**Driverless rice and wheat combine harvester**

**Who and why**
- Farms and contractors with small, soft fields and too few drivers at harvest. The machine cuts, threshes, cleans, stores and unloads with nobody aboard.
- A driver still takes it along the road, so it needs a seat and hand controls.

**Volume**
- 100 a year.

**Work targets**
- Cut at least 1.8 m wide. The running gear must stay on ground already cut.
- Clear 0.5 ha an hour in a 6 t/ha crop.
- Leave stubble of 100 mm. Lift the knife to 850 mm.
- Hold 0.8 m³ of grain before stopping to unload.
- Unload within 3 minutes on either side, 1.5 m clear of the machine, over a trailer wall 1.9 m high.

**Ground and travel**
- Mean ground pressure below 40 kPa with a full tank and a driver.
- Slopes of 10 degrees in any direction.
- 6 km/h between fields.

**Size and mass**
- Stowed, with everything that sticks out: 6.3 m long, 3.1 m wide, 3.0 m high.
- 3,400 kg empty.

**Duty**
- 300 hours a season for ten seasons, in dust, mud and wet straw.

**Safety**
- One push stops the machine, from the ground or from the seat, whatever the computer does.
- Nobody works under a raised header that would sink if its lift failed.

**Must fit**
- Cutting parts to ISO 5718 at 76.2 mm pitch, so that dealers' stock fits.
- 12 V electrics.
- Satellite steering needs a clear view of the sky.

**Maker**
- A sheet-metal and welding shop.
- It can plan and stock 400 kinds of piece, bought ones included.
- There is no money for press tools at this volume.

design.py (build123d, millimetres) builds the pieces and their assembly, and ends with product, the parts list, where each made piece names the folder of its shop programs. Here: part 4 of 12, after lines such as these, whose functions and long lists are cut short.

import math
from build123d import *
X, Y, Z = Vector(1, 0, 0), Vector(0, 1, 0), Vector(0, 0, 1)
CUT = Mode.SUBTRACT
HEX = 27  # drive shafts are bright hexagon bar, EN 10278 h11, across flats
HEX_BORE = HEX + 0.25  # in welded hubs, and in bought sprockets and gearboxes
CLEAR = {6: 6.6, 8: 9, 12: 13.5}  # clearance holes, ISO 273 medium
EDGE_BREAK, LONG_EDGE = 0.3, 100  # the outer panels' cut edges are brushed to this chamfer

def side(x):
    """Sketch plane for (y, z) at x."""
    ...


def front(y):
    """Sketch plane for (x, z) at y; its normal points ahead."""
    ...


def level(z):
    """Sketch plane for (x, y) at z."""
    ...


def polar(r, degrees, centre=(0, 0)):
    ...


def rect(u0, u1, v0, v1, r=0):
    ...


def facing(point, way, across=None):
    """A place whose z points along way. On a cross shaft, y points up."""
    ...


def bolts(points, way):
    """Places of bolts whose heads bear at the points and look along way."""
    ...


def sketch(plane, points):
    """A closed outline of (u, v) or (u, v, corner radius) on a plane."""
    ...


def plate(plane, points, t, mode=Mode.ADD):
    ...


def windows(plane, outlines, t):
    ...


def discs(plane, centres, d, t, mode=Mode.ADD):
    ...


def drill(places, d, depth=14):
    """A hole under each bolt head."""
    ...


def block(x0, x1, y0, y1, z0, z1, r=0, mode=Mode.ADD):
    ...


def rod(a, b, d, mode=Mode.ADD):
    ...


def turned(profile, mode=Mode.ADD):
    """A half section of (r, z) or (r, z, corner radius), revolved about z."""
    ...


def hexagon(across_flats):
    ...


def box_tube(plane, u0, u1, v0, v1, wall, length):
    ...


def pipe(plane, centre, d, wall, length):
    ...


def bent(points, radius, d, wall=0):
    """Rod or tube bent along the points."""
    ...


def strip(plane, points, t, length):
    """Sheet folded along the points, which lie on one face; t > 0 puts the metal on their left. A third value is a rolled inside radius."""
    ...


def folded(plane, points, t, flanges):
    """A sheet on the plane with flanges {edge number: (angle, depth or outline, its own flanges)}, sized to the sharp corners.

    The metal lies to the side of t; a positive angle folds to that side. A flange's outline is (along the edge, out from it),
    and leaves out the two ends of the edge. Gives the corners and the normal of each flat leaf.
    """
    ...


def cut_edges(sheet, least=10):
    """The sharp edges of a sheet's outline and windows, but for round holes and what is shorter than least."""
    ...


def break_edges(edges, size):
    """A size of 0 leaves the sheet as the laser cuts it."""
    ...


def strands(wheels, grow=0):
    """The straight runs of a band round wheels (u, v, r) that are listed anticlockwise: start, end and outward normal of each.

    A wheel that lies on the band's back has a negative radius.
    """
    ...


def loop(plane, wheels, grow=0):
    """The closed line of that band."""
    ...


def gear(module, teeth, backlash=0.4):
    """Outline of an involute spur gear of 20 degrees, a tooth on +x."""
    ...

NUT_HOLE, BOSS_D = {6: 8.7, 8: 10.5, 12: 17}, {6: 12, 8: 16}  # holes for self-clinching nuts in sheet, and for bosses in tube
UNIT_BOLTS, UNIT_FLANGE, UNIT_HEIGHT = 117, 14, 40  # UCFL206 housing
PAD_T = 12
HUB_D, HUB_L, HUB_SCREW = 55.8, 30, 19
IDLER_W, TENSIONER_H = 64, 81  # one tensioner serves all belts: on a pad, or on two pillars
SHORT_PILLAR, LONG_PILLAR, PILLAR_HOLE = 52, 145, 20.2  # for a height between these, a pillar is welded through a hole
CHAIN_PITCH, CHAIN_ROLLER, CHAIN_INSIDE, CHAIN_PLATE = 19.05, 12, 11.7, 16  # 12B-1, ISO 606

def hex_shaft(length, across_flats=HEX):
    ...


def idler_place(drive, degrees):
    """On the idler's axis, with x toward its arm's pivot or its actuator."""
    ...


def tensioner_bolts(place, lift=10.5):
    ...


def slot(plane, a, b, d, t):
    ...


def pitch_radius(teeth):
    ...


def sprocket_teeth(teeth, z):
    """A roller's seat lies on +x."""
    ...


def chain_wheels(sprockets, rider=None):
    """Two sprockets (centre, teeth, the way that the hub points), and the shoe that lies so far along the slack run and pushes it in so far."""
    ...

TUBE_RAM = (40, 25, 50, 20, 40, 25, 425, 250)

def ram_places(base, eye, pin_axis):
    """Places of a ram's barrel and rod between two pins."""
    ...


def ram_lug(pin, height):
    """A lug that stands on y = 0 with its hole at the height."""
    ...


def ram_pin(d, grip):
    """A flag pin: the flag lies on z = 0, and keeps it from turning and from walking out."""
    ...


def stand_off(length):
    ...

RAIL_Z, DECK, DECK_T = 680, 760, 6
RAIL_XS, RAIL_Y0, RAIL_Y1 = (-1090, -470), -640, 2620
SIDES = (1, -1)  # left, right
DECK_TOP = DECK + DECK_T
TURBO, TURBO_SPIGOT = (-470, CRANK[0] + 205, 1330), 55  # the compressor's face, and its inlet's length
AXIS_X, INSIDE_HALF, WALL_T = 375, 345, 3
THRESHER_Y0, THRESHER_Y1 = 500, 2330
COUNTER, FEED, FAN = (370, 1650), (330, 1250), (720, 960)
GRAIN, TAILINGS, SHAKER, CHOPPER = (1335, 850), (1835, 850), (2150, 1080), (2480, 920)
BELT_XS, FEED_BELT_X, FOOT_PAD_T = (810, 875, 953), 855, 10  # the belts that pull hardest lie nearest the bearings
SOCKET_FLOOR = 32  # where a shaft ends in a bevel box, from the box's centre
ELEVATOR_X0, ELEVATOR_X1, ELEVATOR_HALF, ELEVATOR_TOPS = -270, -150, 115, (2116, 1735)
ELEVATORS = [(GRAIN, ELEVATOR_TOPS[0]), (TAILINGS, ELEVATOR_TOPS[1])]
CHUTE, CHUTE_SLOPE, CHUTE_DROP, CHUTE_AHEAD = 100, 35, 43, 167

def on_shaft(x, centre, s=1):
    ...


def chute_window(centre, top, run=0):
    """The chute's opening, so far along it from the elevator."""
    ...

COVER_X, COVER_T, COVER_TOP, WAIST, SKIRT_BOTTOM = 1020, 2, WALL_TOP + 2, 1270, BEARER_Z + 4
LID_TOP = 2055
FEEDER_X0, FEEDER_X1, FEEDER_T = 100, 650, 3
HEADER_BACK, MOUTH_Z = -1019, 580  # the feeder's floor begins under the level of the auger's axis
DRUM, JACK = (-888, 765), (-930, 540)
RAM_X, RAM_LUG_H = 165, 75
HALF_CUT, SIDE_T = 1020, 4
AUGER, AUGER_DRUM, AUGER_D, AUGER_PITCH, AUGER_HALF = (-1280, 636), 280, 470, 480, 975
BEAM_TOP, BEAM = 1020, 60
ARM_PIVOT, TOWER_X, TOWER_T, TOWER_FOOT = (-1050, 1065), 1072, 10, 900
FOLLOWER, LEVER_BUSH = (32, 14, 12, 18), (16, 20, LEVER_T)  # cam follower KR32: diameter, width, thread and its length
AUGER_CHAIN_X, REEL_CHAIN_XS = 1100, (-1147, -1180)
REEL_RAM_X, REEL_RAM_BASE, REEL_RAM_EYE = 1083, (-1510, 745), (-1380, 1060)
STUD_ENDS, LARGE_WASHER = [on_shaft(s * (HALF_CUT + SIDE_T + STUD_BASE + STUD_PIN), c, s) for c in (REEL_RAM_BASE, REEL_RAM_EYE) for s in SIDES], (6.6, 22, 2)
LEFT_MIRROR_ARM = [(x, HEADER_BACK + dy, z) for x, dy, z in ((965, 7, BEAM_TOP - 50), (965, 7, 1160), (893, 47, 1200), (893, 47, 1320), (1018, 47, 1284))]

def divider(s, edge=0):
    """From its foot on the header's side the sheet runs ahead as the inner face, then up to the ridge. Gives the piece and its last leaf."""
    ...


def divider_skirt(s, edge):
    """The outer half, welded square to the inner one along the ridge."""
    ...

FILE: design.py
def make_right_divider(edge=EDGE_BREAK):
    return divider(-1, edge)[0]


def make_left_divider_skirt(edge=EDGE_BREAK):
    return divider_skirt(1, edge)


def make_right_divider_skirt(edge=EDGE_BREAK):
    return divider_skirt(-1, edge)


def make_knife_hoop():
    with BuildPart() as hoop:
        strip(level(445), [(-HALF_CUT - SIDE_T - 2, -1778), (-1150, -1778), (-1195, -1730), (-1195, -1675), (-1166, -1638)], -5, 90)
    return hoop.part


def make_lamp_bracket():
    with BuildPart() as bracket:
        strip(side(-20), [(HEADER_BACK, BEAM_TOP - 45), (HEADER_BACK, BEAM_TOP + 78), (HEADER_BACK - 50, BEAM_TOP + 78)], -4, 40)
        discs(level(BEAM_TOP + 78), [(0, HEADER_BACK - 28)], CLEAR[8], 4, CUT)
    return bracket.part


def make_work_lamp():
    """It stands on its foot at the origin and shines toward -y."""
    with BuildPart() as lamp:
        plate(front(-32), rect(-60, 60, 8, 116, 26), -25)
        loft([sketch(front(-7), rect(-56, 56, 12, 112, 24)), sketch(front(45), rect(-34, 34, 32, 92, 20))])
        block(-16, 16, -14, 22, 0, 30)
        windows(front(-32), [rect(-50, 50, 18, 106, 20)], -3)
        discs(level(0), [(0, 0)], 8, 18, CUT)
    return lamp.part


def make_lamp_glass():
    with BuildPart() as glass:
        plate(front(-29), rect(-50, 50, 18, 106, 20), 5)
    return glass.part


def make_mirror():
    """Its glass looks toward +y; the arm enters a boss on its back from +x."""
    with BuildPart() as head:
        plate(front(18), rect(-68, 68, -122, 122, 38), 36)
        fillet(head.faces().sort_by(Axis.Y)[0].edges(), 20)
        block(0, 50, -38, -8, -22, 22, 6)
        rod((10, -26, 0), (52, -26, 0), 14, CUT)
    return head.part


def make_left_mirror_arm():
    with BuildPart() as arm:
        bent(LEFT_MIRROR_ARM, 30, 14)
    return arm.part


# ---------------------------------------------------------------- reel

REEL, REEL_R, REEL_PHASE, BARS = (-2000, 1100), 500, 130, 5
ECCENTRICITY = 60
CONTROL = (REEL[0] - ECCENTRICITY, REEL[1])
REEL_SHIFT = Pos(12, 0, 0)  # with its control frame on the right, the reel stands so far left of centre to clear both header sides
SPIDER_X, CONTROL_X, DISC_T, ARM_T, BLOCK_T = 940, -988, 4, 3, 20
BAR_D, BAR_WALL, BAR_X0, BAR_X1 = 27, 3, -961, 981
BAR_WASHER, BAR_WASHER_X = (28, 50, 4), SPIDER_X + BLOCK_T + 0.5  # a washer and a cross bolt behind the left bearing locate each bar, and with them the control frame
BAR_BOLT = Pos(BAR_WASHER_X + BAR_WASHER[2] + 7.1, 0, BAR_D / 2)
CONTROL_BORE, CONTROL_RIM, CONTROL_T, FOLLOWER_R = 210, 260, 8, FOLLOWER[0] / 2
FOLLOWERS = [polar(CONTROL_BORE / 2 - FOLLOWER_R - 0.05, a, CONTROL) for a in (180, 70, -70)]
ARM_X, ARM_WEB, ARM_FLANGE = 1054, 6, 45
# Each arm's top flange passes over the pivot, where a lug ties it to the bar and so holds the reel against side sway
ARM_KNEES, ARM_TAIL = {1: (-1660, 1215), -1: (-2085, 1225)}, 55  # where each flange ends in front, and how far behind the lug's middle
ARM_CROWNS = {s: strands([(*ARM_PIVOT, RAM_LUG_H + ARM_WEB), (*knee, 0)])[0] for s, knee in ARM_KNEES.items()}
ARM_LUGS = [Plane((s * (ARM_X + 2 * ARM_WEB - ARM_FLANGE), *tuple(over - up * ARM_WEB)[:2]), X.cross(Vector(0, up.X, up.Y)) * s, X * s).location for s, (over, _, up) in ARM_CROWNS.items()]
TINE_PITCH, TINE_L, TINE_D = 143, 260, 5
TINE_XS = [-693 + 2 * TINE_PITCH * k for k in range(6)]
PADDLE_W, PADDLE_XS = 100, (-862, 862)
RIM_R, STRAP_W, STRAP_T, STRAP_BOLT_IN = 532, 30, 4, 40
ARM_ANGLES = [REEL_PHASE + 360 / BARS * k for k in range(BARS)]
BAR_PLACES = [REEL_SHIFT * Pos(0, *polar(REEL_R, a, REEL)) for a in ARM_ANGLES]
# each five-armed frame: its centre, the face that its arms lie on, and the way that their flanges point
FRAMES = [(REEL, SPIDER_X, -1), (REEL, -SPIDER_X, 1), (CONTROL, CONTROL_X, -1)]
SPOKES = [[REEL_SHIFT * Plane((x, *centre), (0, *polar(1, a)), X * s).location for a in ARM_ANGLES] for centre, x, s in FRAMES]
STRAP_IN = RIM_R * math.cos(math.pi / BARS)
STRAP_HALF = RIM_R * math.sin(math.pi / BARS)
STRAPS = [[spoke * Rot(0, 0, 180 / BARS) * Pos(STRAP_IN, 0, -BLOCK_T / 2 + 2) for spoke in frame] for frame in SPOKES]
STRAP_BOLTS = [[strap * facing((STRAP_T, s * (STRAP_HALF - STRAP_BOLT_IN), -2), X) for strap in frame for s in SIDES] for frame in STRAPS]

BLOCK_HOLES = [(REEL_R - 26, s * 19) for s in SIDES]  # two bolts hold each bar's bearing to its arm
BLOCK_BOLTS = [spoke * Pos(*hole, ARM_T) for frame in SPOKES for spoke in frame for hole in BLOCK_HOLES]
REEL_HUBS = [REEL_SHIFT * on_shaft(s * (SPIDER_X + DISC_T), REEL, s) for s in SIDES]
REEL_SEATS = [facing((s * (ARM_X + ARM_WEB), *REEL), X * s) for s in SIDES]
TINE_BOLTS = bolts([(x, BAR_D / 2 + TINE_D + LARGE_WASHER[2], 0) for x in TINE_XS], Y)
PADDLE_BOLTS = [facing((x + dx, BAR_D / 2 + 2, 0), Y) for x in PADDLE_XS for dx in (-30, 30)]
REEL_GUARD_X, GUARD_BEVEL, REEL_GUARD_PILLARS = -ARM_X - ARM_WEB - LONG_PILLAR - 2, 26, [(-1290, 1045), (-1825, 1110)]
REEL_GUARD = [(-925, 1200), (-1010, 1320), (-2080, 1262), (-2195, 1030), (-2105, 895), (-1300, 905), (-925, 1010)]
GUARD_EDGES = [Vector(b) - Vector(a) for a, b in zip(REEL_GUARD, REEL_GUARD[1:] + REEL_GUARD[:1])]
GUARD_REACH = GUARD_BEVEL * math.sqrt(0.5)
RIM_UP = GUARD_EDGES[1].normalized().cross(Z)
RIM_BOLTS = bolts([(REEL_GUARD_X + 45, *tuple(Vector(REEL_GUARD[1]) + GUARD_EDGES[1] * f + RIM_UP * GUARD_REACH)[:2]) for f in (0.12, 0.72)], (0, RIM_UP.X, RIM_UP.Y))  # they plug the holes through which the reel's chain is oiled
JOURNAL_BOLT = facing((CONTROL_X - ARM_T - 7.2, -ECCENTRICITY - BAR_D / 2, 0), -Y)
PIVOT_PLAY = 1.5
PIVOT_BAR_HALF = TOWER_X - PIVOT_PLAY


def make_spider_arm():
    tip, slope = RIM_R - 8, math.tan(math.pi / BARS)
    with BuildPart() as arm:
        folded(level(0), [(118, -66), (450, -39), (450, -30), (tip - 30 * slope, -30), (tip, 0), (tip - 30 * slope, 30), (450, 30), (450, 39), (118, 66)], ARM_T, {0: (90, 26), 7: (90, 26)})
        windows(level(0), [rect(235, 350, -19, 19, 19), rect(375, 425, -16, 16, 16)], ARM_T)
        discs(level(0), [(REEL_R, 0)], BAR_D + 3, ARM_T, CUT)
        discs(level(0), BLOCK_HOLES, CLEAR[6], ARM_T, CUT)
    return arm.part


def make_spider_disc():
    with BuildPart() as disc:
        plate(level(0), [(*polar(r, a + 72 * k), 20) for k in range(BARS) for r, a in ((205, -18), (205, 18))], -DISC_T)
        discs(level(0), [(0, 0)], 34, -DISC_T, CUT)
    return disc.part


def make_control_ring():
    """Its bore runs on the three followers, and a tongue is welded into the channel of each arm"""
    with BuildPart() as ring:
        discs(level(ARM_T), [(0, 0)], CONTROL_RIM, CONTROL_T)
        for k in range(BARS):
            plate(level(ARM_T).rotated((0, 0, 360 / BARS * k)), rect(CONTROL_BORE / 2, 180, -45, 45, 10), CONTROL_T)
        discs(level(ARM_T), [(0, 0)], CONTROL_BORE, CONTROL_T, CUT)
    return ring.part


def make_bar_bearing():
    """An acetal block in which the bar runs dry. Its two slopes take the rim straps."""
    slope = math.tan(math.pi / BARS)
    with BuildPart() as bearing:
        plate(level(0), [(REEL_R - 36, -40, 6), (RIM_R - 40 * slope, -40), (RIM_R, 0), (RIM_R - 40 * slope, 40), (REEL_R - 36, 40, 6)], -BLOCK_T)
        discs(level(0), [(REEL_R, 0)], BAR_D + 0.6, -BLOCK_T, CUT)
        discs(level(0), BLOCK_HOLES, 6, -BLOCK_T, CUT)
        drill([Rot(0, 0, s * 180 / BARS) * facing((STRAP_IN, -s * (STRAP_HALF - STRAP_BOLT_IN), -BLOCK_T / 2), X) for s in SIDES], 6, 19)
    return bearing.part


def make_rim_strap():
    with BuildPart() as strap:
        plate(side(0), rect(-STRAP_HALF + 2, STRAP_HALF - 2, -STRAP_W / 2 + 2, STRAP_W / 2 + 2, 5), STRAP_T)
        discs(side(0), [(s * (STRAP_HALF - STRAP_BOLT_IN), -2) for s in SIDES], CLEAR[6], STRAP_T, CUT)
    return strap.part


def make_reel_tube():
    with BuildPart() as tube:
        pipe(side(-SPIDER_X), REEL, 50, 4, 2 * SPIDER_X)
    return tube.part


def make_header_shaft():
    """For the reel, and as the jackshaft."""
    return hex_shaft(ARM_X + ARM_WEB + PAD_T + UNIT_HEIGHT - REEL_CHAIN_XS[1] + 22)


def make_tine_bar():
    with BuildPart() as bar:
        pipe(side(BAR_X0), (0, 0), BAR_D, BAR_WALL, BAR_X1 - BAR_X0)
        drill([*TINE_BOLTS, *PADDLE_BOLTS, BAR_BOLT], 6, 40)  # tapped through both walls in one pass
    return bar.part


def make_bar_crank():
    with BuildPart() as crank:
        plate(side(BAR_X0), rect(-ECCENTRICITY - 19, 19, -19, 19, 19), -6)
    return crank.part


def make_bar_journal():
    with BuildPart() as journal:
        pipe(side(BAR_X0 - 6), (-ECCENTRICITY, 0), BAR_D, BAR_WALL, -42)
        drill([JOURNAL_BOLT], 6, BAR_D + 1)
    return journal.part


# Each leg rises behind the bar and runs in along its crown as a torsion spring. Between them the wire turns down the bar's back in an eye, which a bolt and washer clamp.
TINE_BEND, TINE_EYE, TINE_OFF = 10, 21, (BAR_D + TINE_D) / 2
TINE_CROWN = (-5.5, TINE_OFF)
TINE_HALF = [*[(TINE_PITCH / 2, *p) for p in ((-6, -TINE_L), (-22, -165), (27, TINE_CROWN[1]), TINE_CROWN)], *[(TINE_EYE / 2, *p) for p in (TINE_CROWN, (TINE_OFF, TINE_CROWN[1]), (TINE_OFF, -6))]]
TINE_PATH = [(-x, y, z) for x, y, z in TINE_HALF] + TINE_HALF[::-1]


def make_double_tine():
    with BuildPart() as tine:
        bent(TINE_PATH, TINE_BEND, TINE_D)
    return tine.part


def make_end_paddle():
    half, face = PADDLE_W / 2, front(BAR_D / 2)
    with BuildPart() as paddle:
        plate(face, [(-half, 14, 4), (-half, -125, 4), (-half + 15, -125), (0, -95, 25), (half - 15, -125), (half, -125, 4), (half, 14, 4)], -2)
        discs(face, [(-30, 0), (30, 0)], CLEAR[6], -2, CUT)
    return paddle.part


def reel_arm(s):
    y, z = ARM_PIVOT
    over, _, up = ARM_CROWNS[s]
    tail = over + up.cross(Z) * ARM_TAIL
    nose = [(-1870, 1150), (-2060, 1160), (-2095, 1125), (-2095, 1075), (-2060, 1040)] if s > 0 else [(-2175, 1130), (-2175, 1070), (-2085, 988), (-1960, 988)]
    rim = [(y + 36, z - 18), (tail.X, tail.Y), ARM_KNEES[s], *nose, (-1860, 1050), (-1500, 985), (y - 60, z - 36), (y - 10, z - 38)]
    face, t = side(s * (ARM_X + ARM_WEB)), -s * ARM_WEB
    with BuildPart() as arm:
        folded(face, rim, t, {1: (90, ARM_FLANGE)})
        windows(face, [rect(-1640, -1470, 1075, 1115, 20)], t)
        discs(face, [ARM_PIVOT], 30.2, t, CUT)
        discs(face, [REEL], 44, t, CUT)
        discs(face, [REEL_RAM_EYE], 26.2, t, CUT)
        if s < 0:
            drill(tensioner_bolts(CHAIN_TENSIONERS[1], 0), PILLAR_HOLE, SHORT_PILLAR)
            discs(face, FOLLOWERS, CLEAR[12], t, CUT)  # bolts through these set the followers' bosses for welding
    return arm.part


def make_left_reel_arm():
    return reel_arm(1)


def make_right_reel_arm():
    return reel_arm(-1)


def make_pivot_bar():
    with BuildPart() as bar:
        rod((-PIVOT_BAR_HALF, *ARM_PIVOT), (PIVOT_BAR_HALF, *ARM_PIVOT), 30)
        drill([on_shaft(s * PIVOT_BAR_HALF, ARM_PIVOT, s) for s in SIDES], 16, 30)
    return bar.part


def make_pivot_bolt(reach=0):
    """A shoulder bolt through the tower; the longer one goes on as the chain idler's axle."""
    shoulder = TOWER_T + 2 * PIVOT_PLAY
    with BuildPart() as bolt:
        turned([(0, -24), (8, -24), (8, 0), (11, 0), (11, shoulder), (0, shoulder)])
        plate(level(shoulder), hexagon(30), 11)
        if reach:
            turned([(0, shoulder), (14.5, shoulder), (14.5, reach - 52.6), (12.5, reach - 52.6), (12.5, reach), (17, reach), (17, reach + 4), (0, reach + 4)])  # the sprocket lies between a collar and a head
    return bolt.part


def make_double_sprocket():
    with BuildPart() as wheel:
        sprocket_teeth(35, 0)
        sprocket_teeth(13, REEL_CHAIN_XS[0] - REEL_CHAIN_XS[1])
        discs(level(-12), [(0, 0)], 54, 52)
        discs(level(-12), [(0, 0)], 25.1, 52, CUT)
    return wheel.part


def make_reel_guard(edge=EDGE_BREAK):
    flares = [GUARD_REACH * math.tan(math.radians(abs(GUARD_EDGES[k - 1].get_angle(edge))) / 2) - 2 for k, edge in enumerate(GUARD_EDGES)]  # the mitres close
    with BuildPart() as guard:
        folded(side(REEL_GUARD_X), REEL_GUARD, 2, {k: (45, [(GUARD_EDGES[k].length + flares[k + 1], GUARD_BEVEL), (-flares[k], GUARD_BEVEL)]) for k in range(5)})
        discs(side(REEL_GUARD_X), REEL_GUARD_PILLARS, CLEAR[8], 2, CUT)
        break_edges([lip for lip in cut_edges(guard, LONG_EDGE) if abs(lip.center().X - REEL_GUARD_X - GUARD_REACH) < 0.5], edge)  # the rim is welded on the lip's inner edge
        if edge:  # and both sides of the open tail
            for start, run in zip(REEL_GUARD[5:], GUARD_EDGES[5:]):
                for x in (REEL_GUARD_X, REEL_GUARD_X + 2):
                    plate(Plane((x, *start), X, (0, run.X, run.Y)), [polar(edge, 90 * k) for k in range(4)], run.length, CUT)
    return guard.part


def make_reel_guard_rim(edge=EDGE_BREAK):
    """It stands on the edge of the guard's bevel."""
    outs = [edge.normalized().cross(Z) for edge in GUARD_EDGES[:5]]
    line = [Vector(p) + (a + b) / (1 + a.dot(b)) * GUARD_REACH for p, a, b in zip(REEL_GUARD, outs[:1] + outs, outs + outs[-1:])]
    with BuildPart() as rim:
        strip(side(REEL_GUARD_X + GUARD_REACH + math.sqrt(2)), [(p.X, p.Y) for p in line], 2, 82)
        drill(RIM_BOLTS, NUT_HOLE[6])
        break_edges(cut_edges(rim), edge)
    return rim.part


SLIPPER_R, SLIPPER_T, SLIPPER_THROW = 25, 12, 55  # two lie side by side


def slipper_place(x, wall, driver, driven, along, outside):
    """Where a pillar stands on the wall so that its slipper lies on the chain's slack run; y points away from that run."""
    start, end, out = strands([(*centre, pitch_radius(teeth)) for centre, teeth in (driver, driven)], outside * (CHAIN_PLATE / 2 + SLIPPER_R + 0.1))[0]
    way = out * outside
    at, axis = start + (end - start) * along, X * math.copysign(1, x)
    return Plane((wall, at.X, at.Y), Vector(0, way.X, way.Y).cross(axis), axis).location


# each slipper: its pillar's foot and length; the chains are drawn straight, and new, with the slippers drawn back
SLIPPERS = [(slipper_place(AUGER_CHAIN_X, HALF_CUT + SIDE_T + FOOT_PAD_T, (JACK, 13), (AUGER, 37), 0.45, 1), SHORT_PILLAR),
            (slipper_place(REEL_CHAIN_XS[0], REEL_CHAIN_XS[0] + SLIPPER_T + LONG_PILLAR, (JACK, 13), (ARM_PIVOT, 35), 0.25, -1), LONG_PILLAR)]
# The two long chains have sprung tensioners, which take up more than a pitch of wear before a link comes out
HEADER_CHAIN, HEADER_RIDER = ((FEED, 27, 1), (JACK, 27, 1)), (0.135, 85)
REEL_CHAIN, REEL_RIDER = ((ARM_PIVOT, 13, -1), (REEL, 46, 1)), (0.61, 98)
CHAIN_TENSIONERS = [idler_place((FEEDER_X1 + FOOT_PAD_T + SHORT_PILLAR + TENSIONER_H, chain_wheels(HEADER_CHAIN, HEADER_RIDER)), 192),
                    idler_place((REEL_CHAIN_XS[1], chain_wheels(REEL_CHAIN, REEL_RIDER)), 184) * Rot(180, 0, 0)]


def on_pillar(k, lift=0):
    return SLIPPERS[k][0] * Pos(0, 0, SLIPPERS[k][1] + lift)


def make_chain_slipper():
    """It is pushed along its slot into the chain, and clamped."""
    with BuildPart() as slipper:
        extrude(Face(loop(level(0), [(0, 0, SLIPPER_R), (0, SLIPPER_THROW, 16)])), SLIPPER_T, dir=Z)
        slot(level(0), (0, 0), (0, SLIPPER_THROW), CLEAR[8], SLIPPER_T)
    return slipper.part


def make_long_pillar():
    return stand_off(LONG_PILLAR)


def make_short_pillar():
    return stand_off(SHORT_PILLAR)


# ---------------------------------------------------------------- grain tank and unloader

TANK_X0, TANK_X1, TANK_Y0, TANK_Y1, TANK_TOP, TANK_T = -1150, -385, 720, 2030, 2198, 2.5
TANK_FOOT_YS = (TANK_Y0 - 28, TANK_Y1 + 28)
COLUMN, TANK_SCREW_Z, TUBE_Z = (-945, 2425), 900, 2355
TROUGH = TANK_SCREW_Z - 95
TUBE_D, TUBE_WALL, SLEEVE_T, ELBOW_R, ELBOW_WALL, LEG = 190, 2, 8, 100, 7, 120
SLEW_Z, FLANGE_T, RING_H, RING_STEP = 1690, 8, 30, 3
RING_BOLT_RS, PIPE_BOLT_R = (138, 114), 113
GEAR_MODULE, RING_TEETH, PINION_TEETH, GEAR_T = 4, 80, 18, 20
PINION = (COLUMN[0] + GEAR_MODULE * (RING_TEETH + PINION_TEETH) / 2, COLUMN[1])
GEAR_Z = SLEW_Z + FLANGE_T + RING_H + RING_STEP
PINION_HUB = Pos(*PINION, GEAR_Z - 1.5) * Rot(180, 0, 0)
HEADING, TUBE_RISE = -62, 1.6
TUBE_OFFSET = 2 * (LEG + FLANGE_T) + RING_H + RING_STEP
TURRET = Pos(*COLUMN, TUBE_Z) * Rot(0, 0, HEADING)
BOOM = TURRET * Pos(0, TUBE_OFFSET, 0) * Rot(0, -TUBE_RISE, 0)
TUBE_JOINT, SPOUT_X0, SPOUT_X1, SPOUT_LEG, NOSE_X, REST_X = 1966, 3960, 4190, 180, 4370, 2260
ELBOWS = [Plane((*COLUMN, TANK_SCREW_Z), -Y, -X).location, TURRET * Plane((0, 0, 0), -Z, X).location, BOOM * Plane((0, 0, 0), -Y, Z).location]
BOX_SEAT, ELBOW_PAD = 85, 104
ELBOW_BOLTS = [Pos(d, -d, ELBOW_PAD) for d in (-10, 10)]
TANK_SHAFT = facing((COLUMN[0], 0, TANK_SCREW_Z), Y, Z)
COLUMN_SHAFT = facing((*COLUMN, 0), Z, Y)
LINK_SHAFT = TURRET * facing((0, 0, 0), Y, Z)
TUBE_SHAFT = BOOM * facing((0, 0, 0), X, Y)
UNLOADER_D, COLUMN_WALL = 166, 5
# The tube's screw is three lengths, coupled in two hanger bearings
SCREW_L, SCREW_GAP, HANGER_TOP = 1376, 5, TUBE_D / 2 - TUBE_WALL
SCREW_STARTS = [SOCKET_FLOOR + 1 + k * (SCREW_L + SCREW_GAP) for k in range(3)]
HANGER_XS = [x - SCREW_GAP / 2 for x in SCREW_STARTS[1:]]
SLEEVE_SCREW = 25
HANGER_SEATS = [TUBE_SHAFT * facing((HANGER_TOP, 0, x), X) for x in HANGER_XS]
SLEW_RING = Pos(*COLUMN, SLEW_Z + FLANGE_T) * Rot(0, 0, 30)
LIFT_RING = TURRET * facing((0, LEG + FLANGE_T, 0), Y)
RING_BOLTS = [[Pos(*polar(RING_BOLT_RS[0], 60 * k), -FLANGE_T) * Rot(180, 0, 0) for k in range(6)], [Pos(*polar(RING_BOLT_RS[1], 30 + 60 * k), RING_H + RING_STEP) for k in range(6)]]
PIPE_JOINTS = [facing((COLUMN[0], COLUMN[1] - LEG - FLANGE_T, TANK_SCREW_Z), -Y), BOOM * facing((TUBE_JOINT, 0, 0), X)]
PIPE_BOLTS = [[joint * Pos(*polar(PIPE_BOLT_R, 45 + 90 * k), FLANGE_T) for k in range(4)] for joint in PIPE_JOINTS]
SADDLE_Y = COLUMN[1] - 40
COLUMN_BOLTS = bolts([(COLUMN[0] + dx, SADDLE_Y + 45, DECK_TOP + 6) for dx in (-105, 105)], Z)
BRACE_BOLTS = bolts([(x, TANK_Y1 + 3 + FLANGE_T, SLEW_Z + 50) for x in (TANK_X0 + 25, TANK_X0 + 55, COLUMN[0], TANK_X1 - 55, TANK_X1 - 25)], Y)
SLEW_MOTOR_BOLTS = bolts([(PINION[0] + 30, PINION[1] + dy, SLEW_Z + FLANGE_T) for dy in (-50, 50)], Z)
TANK_BOLTS = bolts([(x, y, DECK + 3) for x in RAIL_XS for y in TANK_FOOT_YS], Z)
TANK_LID_BOLTS = [facing((x, y, TANK_TOP - 20), Y * s) for s, y in ((-1, TANK_Y0 - 6), (1, TANK_Y1 + 6)) for x in (-1060, -770, -440)]
SERVICE_OPENING = (275, 200)  # half width and half height; the same hatch closes the tank and the engine bay
SERVICE_SCREWS = [Pos(s * (SERVICE_OPENING[0] + 16), v, 2) for s in SIDES for v in (-150, 150)]
TANK_HATCH = Pos(-790, 1350, TANK_TOP + 6) * Rot(0, 0, 90)
TANK_HATCH_BOLTS = [TANK_HATCH * screw for screw in SERVICE_SCREWS]
# The grain drops from the chute onto a spinning disc, which throws it up and to the far walls; the switch trips before the heap comes back to the disc
SPREADER, SPREADER_R, SPREADER_DROP = Pos(TANK_X1 - 115, GRAIN[0] - CHUTE_AHEAD, 2068), 105, 190
SPREADER_BOLTS = bolts([(TANK_X1 - SPREADER.position.X, s * 48, 70) for s in SIDES], X)
LEVEL_SWITCH, SPREADER_LEAD = facing((TANK_X1, 980, 1945), X), facing((TANK_X1, 1085, 2100), X)
MOTOR_SEAT = facing((COLUMN[0], TANK_Y0 - 3, TANK_SCREW_Z), -Y)
AIR_CLEANER = (-258, 800, 2300)
CLEANER_SHELF_Z = AIR_CLEANER[2] - 165
CLEANER_BOLTS = bolts([(AIR_CLEANER[0], y, CLEANER_SHELF_Z - 4) for y in (880, 1030)], -Z)
TUBE_RAM_BASE, TUBE_RAM_EYE = (0, TUBE_OFFSET, -527), (210, 0, -142)
TUBE_RAM_PLACES = ram_places((TURRET * Pos(TUBE_RAM_BASE)).position, (BOOM * Pos(TUBE_RAM_EYE)).position, Plane(TURRET).y_dir)
SPOUT_SEAT = BOOM * facing((SPOUT_X1, 0, 0), -X)
NOSE_TOP, NOSE_BOTTOM = 22, -85
NOSE_BOLTS = [facing((SPOUT_X1 - 18, s * (TUBE_D / 2 + 2), z), Y * s) for s in SIDES for z in (-15, -68)]
SPOUT_SKIRT_BOLTS = [facing((x, s * (TUBE_D / 2 + 2), -SPOUT_LEG + 16), Y * s) for s in SIDES for x in (SPOUT_X0 + 88, SPOUT_X1 - 88)]
SPOUT_SIDE_BOLTS = [facing((x, s * TUBE_D / 2, -48), Y * s) for s in SIDES for x in (SPOUT_X0 + 70, SPOUT_X1 - 62)]
SPOUT_APEX_BOLTS = [facing(((SPOUT_X0 + SPOUT_X1) / 2, s * TUBE_D / 2, -12), Y * s) for s in SIDES]
SPOUT_CAMERA_BOLTS = bolts([(NOSE_X - 70, dy, NOSE_TOP + 2) for dy in (-35, 35)], Z)
REST = TURRET * Pos(REST_X, TUBE_OFFSET, 0)
REST_Z = REST_X * math.tan(math.radians(TUBE_RISE))
REST_POST, REST_FOOT = (44, 50), LID_TOP - COVER_T
REST_DOUBLER = facing((AXIS_X + 10, THRESHER_Y0, REST_FOOT - TOWER_T), Y, Z) * Pos(0, -ARM_PIVOT[0], -TOWER_FOOT)  # the plate under the rest post
TANK_SIDES = [[(TANK_X0, TANK_TOP), (TANK_X0, 1010), (COLUMN[0] - 55, TROUGH), (COLUMN[0], TROUGH)], [(COLUMN[0], TROUGH), (COLUMN[0] + 55, TROUGH), (TANK_X1, 1400), (TANK_X1, TANK_TOP)]]


def make_tank_right_side():
    with BuildPart() as sheet:
        strip(front(TANK_Y1), TANK_SIDES[0], TANK_T, TANK_Y1 - TANK_Y0)
    return sheet.part


def make_tank_left_side():
    with BuildPart() as sheet:
        strip(front(TANK_Y1), TANK_SIDES[1], TANK_T, TANK_Y1 - TANK_Y0)
        windows(side(TANK_X1), [chute_window(*ELEVATORS[0], ELEVATOR_X0 - TANK_X1)], -TANK_T)
        drill([LEVEL_SWITCH], 22.3)
        drill([SPREADER_LEAD], 20)
        drill([SPREADER * b for b in SPREADER_BOLTS], CLEAR[8])
    return sheet.part


def tank_end(y, t, bore):
    """The window stops short of the inner rail, and a flange stiffens that leg up to the hopper's seam."""
    notch, leg_top = TANK_X1 - 8, 1290
    rim = [(TANK_X0, DECK), (TANK_X1, DECK), (TANK_X1, leg_top), (notch, leg_top), (notch, leg_top + 6), (TANK_X1, leg_top + 6), (TANK_X1, TANK_TOP), (TANK_X0, TANK_TOP)]
    with BuildPart() as end:
        folded(front(y), rim, t, {0: (90, 46), 1: (90, 30)})
        discs(front(y), [(COLUMN[0], TANK_SCREW_Z)], bore, t, CUT)
        windows(front(y), [[(-790, 830, 20), (RAIL_XS[1] - 50, 830, 20), (RAIL_XS[1] - 50, 1145, 20)]], t)
        drill(TANK_BOLTS, CLEAR[8])
        drill(TANK_LID_BOLTS, NUT_HOLE[6])
        drill(BRACE_BOLTS, NUT_HOLE[8])
    return end.part


def make_tank_front():
    return tank_end(TANK_Y0, 3, 50)


def make_tank_rear():
    return tank_end(TANK_Y1, -3, TUBE_D - 2 * TUBE_WALL)


def make_spreader_motor():
    wall = TANK_X1 - TANK_T - SPREADER.position.X
    with BuildPart() as motor:
        turned([(0, 0), (36, 0), (36, 120, 8), (0, 120)])
        block(0, wall, -12, 12, 45, 95)
        plate(side(wall), rect(-62, 62, 35, 105, 10), -16)
        discs(level(0), [(0, 0)], 14.1, 60, CUT)
        drill(SPREADER_BOLTS, 8, 20)
    return motor.part


def make_spreader_disc():
    """A dished disc with four vanes on the motor's shaft."""
    z = -SPREADER_DROP
    with BuildPart() as disc:
        turned([(0, z), (25, z), (SPREADER_R, z + 40), (SPREADER_R, z + 42), (25, z + 2), (15, z + 25), (7, z + 25), (7, 59.9), (0, 59.9)])
        for k in range(4):
            plate(Plane((0, 0, 0), polar(1, 90 * k), polar(1, 90 * k - 90)), [(12, z + 1), (25, z + 1), (SPREADER_R - 2, z + 40), (SPREADER_R - 2, z + 58), (12, z + 24)], 2)
    return disc.part


def make_level_switch():
    """Its head lies outside the wall, whose face is z = 0."""
    with BuildPart() as switch:
        turned([(0, -45), (11, -45), (11, 0), (16, 0), (16, 24, 3), (0, 24)])
    return switch.part


def make_service_hatch():
    w, h = SERVICE_OPENING
    with BuildPart() as hatch:
        plate(level(0), rect(-w - 30, w + 30, -h - 15, h + 15, 15), 2)
        drill(SERVICE_SCREWS, CLEAR[6])
    return hatch.part


def make_tank_lid(edge=EDGE_BREAK):
    w, h = SERVICE_OPENING
    with BuildPart() as lid:
        folded(level(TANK_TOP + 6), rect(TANK_X0 - 3, TANK_X1 + 3, TANK_Y0 - 6, TANK_Y1 + 6), -3, {k: (90, 42) for k in range(4)})
        windows(Plane(TANK_HATCH), [rect(-w, w, -h, h, 40)], -3)
        drill(TANK_LID_BOLTS, CLEAR[6])
        drill(TANK_HATCH_BOLTS, NUT_HOLE[6])
        break_edges(cut_edges(lid), edge)
    return lid.part


def make_screw_shield():
    with BuildPart() as shield:
        strip(front(TANK_Y1), [(COLUMN[0] - 95, 1060), (COLUMN[0], 1150), (COLUMN[0] + 95, 1060)], -3, TANK_Y1 - TANK_Y0)
    return shield.part


def make_cleaner_shelf():
    with BuildPart() as shelf:
        strip(front(1070), [(TANK_X1, CLEANER_SHELF_Z - 130), (TANK_X1, CLEANER_SHELF_Z), (AIR_CLEANER[0] + 60, CLEANER_SHELF_Z)], -4, 230)
        drill(CLEANER_BOLTS, CLEAR[8])
    return shelf.part


def make_air_cleaner():
    x, y, z = AIR_CLEANER
    with BuildPart() as cleaner:
        rod((x, y, z), (x, y + 310, z), 280)
        fillet(cleaner.edges().filter_by(GeomType.CIRCLE), 22)
        for dy in (45, 225):
            rod((x, y + dy, z), (x, y + dy + 30, z), 294)
        block(x - 45, x + 45, y + 50, y + 260, CLEANER_SHELF_Z, z - 120)
        rod((x, y + 65, z), (x, y + 65, z + 205), 86)
        rod((x, y - 25, z + 50), (x, y + 5, z + 50), 62)
        drill(CLEANER_BOLTS, 8, 22)
    return cleaner.part


def make_precleaner():
    with BuildPart() as bowl:
        turned([(43, 0), (52, 0), (52, 22), (84, 30, 10), (90, 125), (97, 125), (95, 142, 8), (60, 166, 60), (0, 170), (0, 20), (43, 20)])
    return bowl.part


def make_intake_hose():
    x, y, z = AIR_CLEANER
    with BuildPart() as hose:
        bent([(x, y - 2, z + 50), (x, y - 66, z + 50), (x, y - 66, TURBO[2]), (x, *TURBO[1:]), Vector(TURBO) + X * 15], 40, 70, 4)
    return hose.part


def make_hose_clip():
    with BuildPart() as clip:
        pipe(level(0), (0, 0), 71.4, 0.7, 12)
        block(-12, 12, 35.2, 46, 0, 12, 2)
        rod((12, 41, 6), (19, 41, 6), 8)
    return clip.part


def make_unloader_motor():
    with BuildPart() as motor:
        extrude(Face(loop(level(0), [(-UNIT_BOLTS / 2, 0, 16), (0, 0, 44), (UNIT_BOLTS / 2, 0, 16), (0, 0, 44)])), UNIT_FLANGE, dir=Z)
        discs(level(0), [(0, 0)], 84, 135)
        block(-30, 30, 0, 56, 25, 85, 4)
        discs(level(0), [(0, 0)], 46.1, 75, CUT)
        discs(level(0), [(-UNIT_BOLTS / 2, 0), (UNIT_BOLTS / 2, 0)], 14, UNIT_FLANGE, CUT)
    return motor.part


def round_tube(length, d=TUBE_D, wall=TUBE_WALL, hanger=None):
    with BuildPart() as tube:
        pipe(level(0), (0, 0), d, wall, length)
        if hanger:
            rod((0, 0, hanger), (d, 0, hanger), CLEAR[12], CUT)
    return tube.part


def make_tank_outlet():
    return round_tube(COLUMN[1] - LEG - 2 * FLANGE_T - TANK_Y1 - 3)


def make_lower_column():
    return round_tube(SLEW_Z - TANK_SCREW_Z - LEG, wall=COLUMN_WALL)


def make_upper_column():
    return round_tube(TUBE_Z - LEG - GEAR_Z - GEAR_T, wall=SLEEVE_T)


def make_tube_sleeve():
    """It spreads the ram's push over the thin tube."""
    return round_tube(160, TUBE_D + 2 * SLEEVE_T, SLEEVE_T)


def make_inner_tube():
    return round_tube(TUBE_JOINT - FLANGE_T - LEG, hanger=HANGER_XS[0] - LEG)


def make_outer_tube():
    return round_tube(SPOUT_X0 - 3 - TUBE_JOINT - FLANGE_T, hanger=HANGER_XS[1] - TUBE_JOINT - FLANGE_T)


def make_pipe_flange():
    """Two of them, one turned by 45 degrees, make a joint."""
    with BuildPart() as flange:
        pipe(level(0), (0, 0), 2 * PIPE_BOLT_R + 24, PIPE_BOLT_R + 12 - TUBE_D / 2 + TUBE_WALL, FLANGE_T)
        discs(level(0), [polar(PIPE_BOLT_R, 45 + 90 * k) for k in range(4)], CLEAR[8], FLANGE_T, CUT)
        discs(level(0), [polar(PIPE_BOLT_R, 90 * k) for k in range(4)], 8, FLANGE_T, CUT)
    return flange.part


def elbow_body(r, leg):
    """A ball with legs along +x and +y."""
    legs = [Solid.make_cylinder(r, leg, Plane((0, 0, 0), Z, way)) for way in (X, Y)]
    return Solid.make_sphere(r + 1.5, Plane((0, 0, 0), X + Y, Z)).fuse(*legs)


def elbow_boss(stock=0):
    """The pad for the bolts outside, and the gearbox's seat inside."""
    return [Solid.make_cone(30, 28 - stock / 4.5, ELBOW_PAD + stock - 95, Plane((0, 0, 95))), Solid.make_cone(28, 30, 95 - BOX_SEAT, Plane((0, 0, BOX_SEAT)))]


def make_elbow():
    with BuildPart() as elbow:
        add(elbow_body(ELBOW_R, LEG))
        add(elbow_body(ELBOW_R - ELBOW_WALL, LEG + 1), mode=CUT)
        add(elbow_boss())
        drill(ELBOW_BOLTS, CLEAR[8], ELBOW_PAD - BOX_SEAT)
    return elbow.part


def make_elbow_gearbox():
    with BuildPart() as case:
        block(-36, 36, -36, 36, -36, 36, 10)
        rod((0, 0, 0), (0, 0, BOX_SEAT), 50)
        for way in (X, Y):
            rod((0, 0, 0), way * 66, 60)
        for way in (X, Y):
            rod(way * 9.9, way * 66, 46.1, CUT)
            rod(way * 49.95, way * 58.05, 52.1, CUT)
        drill(ELBOW_BOLTS, 8, ELBOW_PAD - BOX_SEAT + 20)
    return case.part


def make_tank_screw_shaft():
    return hex_shaft(COLUMN[1] - SOCKET_FLOOR - TANK_Y0 + 70)


def make_screw_shaft():
    return hex_shaft(SCREW_L)


def make_screw_hanger():
    with BuildPart() as hanger:
        discs(level(-15), [(0, 0)], 62, 30)
        rod((0, 0, 0), (HANGER_TOP, 0, 0), 22)
        discs(level(-15), [(0, 0)], 2 * HANGER_TOP - 0.1, 30, Mode.INTERSECT)
        discs(level(-15), [(0, 0)], 46.1, 30, CUT)
        rod((HANGER_TOP - 24, 0, 0), (HANGER_TOP, 0, 0), 12, CUT)
    return hanger.part


def make_hanger_sleeve():
    with BuildPart() as sleeve:
        turned([(0, -35), (25, -35), (25, -15.5), (23, -15.5), (23, 15.5), (25, 15.5), (25, 35), (0, 35)])
        for s in SIDES:
            plate(level(s * 1.5), hexagon(HEX_BORE), s * 35, CUT)
            rod((0, 0, s * SLEEVE_SCREW), (0, 25, s * SLEEVE_SCREW), 8, CUT)
    return sleeve.part


def make_column_gusset():
    """One stands on each side of every bolt of the slewing ring."""
    r, end = TUBE_D / 2, RING_BOLT_RS[0] + 10
    with BuildPart() as gusset:
        plate(front(3), [(r, 0), (r, -120), (r + 8, -120), (end, -10), (end, 0)], 6)
    return gusset.part


def make_column_saddle():
    x = COLUMN[0]
    with BuildPart() as saddle:
        folded(front(SADDLE_Y), rect(x - 130, x + 130, DECK_TOP, TANK_SCREW_Z - 30), -6, {0: (90, 70)})
        discs(front(SADDLE_Y), [(x, TANK_SCREW_Z)], 2 * ELBOW_R, -6, CUT)
        drill(COLUMN_BOLTS, CLEAR[8])
    return saddle.part


def make_column_plate(edge=EDGE_BREAK):
    """Its front edge is folded up, and bolted to the tank."""
    x, y = COLUMN
    with BuildPart() as table:
        folded(level(SLEW_Z), rect(TANK_X0 + 5, TANK_X1 - 5, TANK_Y1 + 3, y + 160), FLANGE_T, {0: (90, 72)})
        plate(level(SLEW_Z), [(TANK_X0 + 5, TANK_Y1 + 3), (TANK_X1 - 5, TANK_Y1 + 3), (TANK_X1 - 5, TANK_Y1 + 50, 20), (x + 140, TANK_Y1 + 110, 60), (x + 160, y - 110, 60), (x + 265, y - 85, 30), (x + 265, y + 85, 30), (x + 80, y + 160, 100), (x - 160, y + 160, 150), (x - 160, y - 100, 100), (TANK_X0 + 5, TANK_Y1 + 80, 40)], 72, Mode.INTERSECT)
        discs(level(SLEW_Z), [COLUMN], TUBE_D - 2 * TUBE_WALL, FLANGE_T, CUT)
        discs(level(SLEW_Z), [PINION], 40, FLANGE_T, CUT)
        drill([SLEW_RING * b for b in RING_BOLTS[0]] + SLEW_MOTOR_BOLTS + BRACE_BOLTS, CLEAR[8])
        break_edges(cut_edges(table), edge)
    return table.part


def make_swivel_outer_ring():
    with BuildPart() as ring:
        pipe(level(0), (0, 0), 300, 24, RING_H)
        drill(RING_BOLTS[0], 8, FLANGE_T + 18)
    return ring.part


def make_swivel_inner_ring():
    with BuildPart() as ring:
        pipe(level(RING_STEP), (0, 0), 251.9, 33, RING_H)
        drill(RING_BOLTS[1], 8, 18)
    return ring.part


def make_swivel_flange():
    with BuildPart() as flange:
        pipe(level(0), (0, 0), 300, 150 - ELBOW_R + ELBOW_WALL, FLANGE_T)
        discs(level(0), [tuple(b.position) for ring in RING_BOLTS for b in ring], CLEAR[8], FLANGE_T, CUT)
    return flange.part


def make_ring_gear():
    with BuildPart() as wheel:
        plate(level(0), gear(GEAR_MODULE, RING_TEETH), GEAR_T)
        discs(level(0), [(0, 0)], TUBE_D - 2 * SLEEVE_T, GEAR_T, CUT)
        discs(level(0), [polar(RING_BOLT_RS[1], 60 * k) for k in range(6)], CLEAR[8], GEAR_T, CUT)
    return wheel.part


def make_slew_pinion():
    with BuildPart() as pinion:
        plate(level(0), [tuple(Vector(p).rotate(Axis.Z, 180 / PINION_TEETH))[:2] for p in gear(GEAR_MODULE, PINION_TEETH)], GEAR_T)
        plate(level(0), hexagon(HEX + 0.3), GEAR_T, CUT)
    return pinion.part


def make_slew_motor():
    x, y = PINION
    with BuildPart() as motor:
        block(x - 42, x + 65, y - 65, y + 65, SLEW_Z - 85, SLEW_Z, 8)
        rod((x + 35, y, SLEW_Z - 50), (x + 35, y - 230, SLEW_Z - 50), 76)
        rod((x, y, SLEW_Z), (x, y, SLEW_Z - 70), 35.1, CUT)
        drill(SLEW_MOTOR_BOLTS, 8, 26)
    return motor.part


def make_slew_motor_shaft():
    with BuildPart() as shaft:
        discs(level(SLEW_Z - 69.9), [(0, 0)], 35, GEAR_Z - 1.5 - HUB_L - SLEW_Z + 69.9)
        plate(level(SLEW_Z), hexagon(HEX), GEAR_Z + GEAR_T - 2 - SLEW_Z)
    return shaft.part


def make_ram_shelf():
    with BuildPart() as shelf:
        plate(level(SHELF_Z), [(-100, 45), (100, 45), (100, 130, 30), (45, TUBE_OFFSET + 40, 15), (-45, TUBE_OFFSET + 40, 15), (-100, 130, 30)], -15)
        discs(level(SHELF_Z), [(0, 0)], TUBE_D, -15, CUT)
        for a in (0, 60):
            windows(level(SHELF_Z).rotated((0, 0, a - HEADING)), [rect(70, RING_BOLT_RS[1] + 12, -12, 12, 11)], -15)  # for the socket spanner
    return shelf.part


def make_shelf_gusset():
    with BuildPart() as gusset:
        plate(side(-4), [(TUBE_D / 2, SHELF_Z), (TUBE_OFFSET - 45, SHELF_Z), (TUBE_OFFSET - 45, SHELF_Z + 15), (TUBE_D / 2 + 15, SHELF_Z + 230), (TUBE_D / 2, SHELF_Z + 230)], 8)
    return gusset.part

TUBE_LUG_Z = math.sqrt((TUBE_D / 2 + SLEEVE_T) ** 2 - 13 ** 2)
SHELF_Z = TUBE_RAM_BASE[2] + TUBE_RAM_EYE[2] + TUBE_LUG_Z


def make_tube_lug():
    return ram_lug(TUBE_RAM[3], -TUBE_RAM_EYE[2] - TUBE_LUG_Z)


def make_tube_ram_pin():
    return ram_pin(TUBE_RAM[3], 50)


TUBE_PINS = [TURRET * Pos(TUBE_RAM_BASE) * facing((0, 25, 0), Y), BOOM * Pos(TUBE_RAM_EYE) * facing((0, 25, 0), Y, X)]


def spout_outline(r):
    return [(-r, -SPOUT_LEG), (-r, r, r), (r, r, r), (r, -SPOUT_LEG)]


def make_spout_hood():
    with BuildPart() as hood:
        plate(side(SPOUT_X0), spout_outline(TUBE_D / 2) + spout_outline(TUBE_D / 2 - 3)[::-1], SPOUT_X1 - SPOUT_X0)
        drill(NOSE_BOLTS + SPOUT_SKIRT_BOLTS + SPOUT_SIDE_BOLTS + SPOUT_APEX_BOLTS, NUT_HOLE[6])
    return hood.part


def spout_end(bore):
    with BuildPart() as end:
        plate(side(0), spout_outline(TUBE_D / 2), 3)
        discs(side(0), [(0, 0)], bore, 3, CUT)
    return end.part


def make_spout_back():
    return spout_end(TUBE_D - 14)


def make_spout_front():
    return spout_end(20)


def duct(length, depth):
    """A channel along x that stands on the tube."""
    foot = math.sqrt((TUBE_D / 2) ** 2 - 23 ** 2)
    with BuildPart() as channel:
        strip(side(0), [(-25, foot), (-25, foot + depth), (25, foot + depth), (25, foot)], -2, length)
    return channel.part


def make_upper_duct():
    return duct(SPOUT_X1 + 3 - 2100, 34)


def make_lower_duct():
    return duct(SPOUT_X0 - 5 - 2650, 20)


def make_spout_rib():
    with BuildPart() as rib:
        strip(level(NOSE_TOP + 3), [(SPOUT_X1 + 3, -25), (SPOUT_X1 + 35, -25), (SPOUT_X1 + 35, 25), (SPOUT_X1 + 3, 25)], 2, 101)
    return rib.part


def nose_outline(x0):
    r = TUBE_D / 2 + 2
    return [(x0, -r), (NOSE_X, -r, 70), (NOSE_X, r, 70), (x0, r)]


def make_spout_nose():
    with BuildPart() as nose:
        strip(level(NOSE_BOTTOM), nose_outline(SPOUT_X1 - 32), 2, NOSE_TOP - NOSE_BOTTOM)
        windows(front(TUBE_D), [rect(SPOUT_X1 + 18, SPOUT_X1 + 100, -66, -40, 13)], 2 * TUBE_D)
        drill(NOSE_BOLTS, CLEAR[6])
    return nose.part


def make_nose_top():
    with BuildPart() as top:
        plate(level(NOSE_TOP), nose_outline(SPOUT_X1 + 4), 2)
        discs(level(NOSE_TOP), [(SPOUT_X1 + 19, 0)], 20, 2, CUT)
        drill(SPOUT_CAMERA_BOLTS, CLEAR[6])
    return top.part


def make_spout_camera():
    with BuildPart() as camera:
        block(NOSE_X - 100, NOSE_X - 40, -50, 50, -40, NOSE_TOP)
        block(SPOUT_X1 + 12, NOSE_X - 70, -92, 92, -72, -34, 5)
        plate(level(-60), rect(NOSE_X - 125, NOSE_X - 15, -70, 70, 45), -38)
        drill(SPOUT_CAMERA_BOLTS, 6, 16)
    return camera.part


def make_spout_skirt():
    r = TUBE_D / 2
    with BuildPart() as skirt_half:
        strip(level(30 - SPOUT_LEG), [(SPOUT_X0 - 10, -1), (SPOUT_X0 - 10, -r, 75), (SPOUT_X1 + 10, -r, 75), (SPOUT_X1 + 10, -1)], -2, -195)
        windows(front(0), [rect(x, x + 100, -SPOUT_LEG - 1, 40 - SPOUT_LEG) for x in (SPOUT_X0 - 30, SPOUT_X1 - 70)], TUBE_D)
        drill(SPOUT_SKIRT_BOLTS, CLEAR[6] + 0.9)
    return skirt_half.part


def make_rest_post():
    u, v = (size / 2 for size in REST_POST)
    with BuildPart() as post:
        box_tube(level(REST_FOOT - TUBE_Z), -u, u, -v, v, 3, TUBE_Z - REST_FOOT + REST_Z - TUBE_D / 2 - 25)
    return post.part


def make_rest_fork():
    r = TUBE_D / 2 + 1.5
    with BuildPart() as fork:
        plate(side(-3), [(-24, -200), (24, -200), (r + 32, REST_Z + 5, 6), (r + 12, REST_Z + 18, 4), (r - 10, REST_Z - 10), (10 - r, REST_Z - 10), (-r - 12, REST_Z + 18, 4), (-r - 32, REST_Z + 5, 6)], 6)
        discs(side(-3), [(0, REST_Z)], 2 * r, 6, CUT)
    return fork.part


# ---------------------------------------------------------------- operator's platform

FLOOR_Z, CONSOLE_TOP, HOOD_Z = 1075, 1612, 1600
CONSOLE = [(-1060, -480), (-1060, -640), (-1005, -690), (-355, -690), (-225, -570), (-225, -480)]
PLATFORM_X0, PLATFORM_X1, BULKHEAD_Y, PLATFORM_Y1 = -1075, -190, -62, 695
FEET = [Pos(x, y, DECK_TOP) * Rot(0, 0, turn) for x, turn in ((-1040, 0), (-520, 180)) for y in (-610, -90)]
DOOR_X0, DOOR_X1 = -1230, -1078
DOOR_FEET = [Pos(DOOR_X1 + 22, y, DECK_TOP) for y in (-150, 610)]
PLATFORM_BOLTS = [foot * Pos(45, 0, 6) for foot in FEET + DOOR_FEET]
DOOR = [(-185, DECK_TOP + 4), (-185, 1630, 60), (-60, 1780, 60), (130, 2228, 150), (700, 2228)]
DOOR_BOLTS = bolts([(PLATFORM_X0, y, HOOD_Z + 22) for y in (40, 560)], X)
LINER_BOLTS = bolts([(DOOR_X1, y, z) for y, z in ((-160, 1200), (-160, 1580), (-30, 1790), (90, 2070), (330, 2200), (600, 2200))], X)  # along the liner's rim
SCREEN = [(-90, 880, 30), (620, 880, 30), (620, 2120, 40), (210, 2120, 60), (20, 1700, 60), (-90, 1560, 40)]
SCREEN_BOLTS = bolts([(DOOR_X0 - 1, y, z) for y, z in ((-68, 905), (598, 905), (598, 1500), (598, 2096), (230, 2096), (-68, 1500))], -X)
SEAT = (-730, 110)
SEAT_BOLTS = bolts([(SEAT[0] + dx, SEAT[1] + dy, HOOD_Z + 4) for dx in (-150, 150) for dy in (-150, 290)], Z)
BOX_X0, BOX_Y0, BOX_Y1, BOX_TOP = -490, -25, 480, 1856
BOX_LID_BOLTS = bolts([(PLATFORM_X1, y, z) for y in (BOX_Y0 + 25, BOX_Y1 - 25) for z in (HOOD_Z + 30, BOX_TOP - 30)], X)
BOX_FLIP = Pos(BOX_X0 + PLATFORM_X1 - 2, BOX_Y0 + BOX_Y1, 0) * Rot(0, 0, 180)  # the console opens on both sides
GAUGES = [(-427, 1694, 64, 78), (-250, 1708, 78, 64)]
KEY_SWITCH, THROTTLE = (-340, 1741), (-445, 1772)
POLE, POLE_D, POLE_TOP, RAIL_TOP_Z = (-165, -570), 34, 2340, 2182
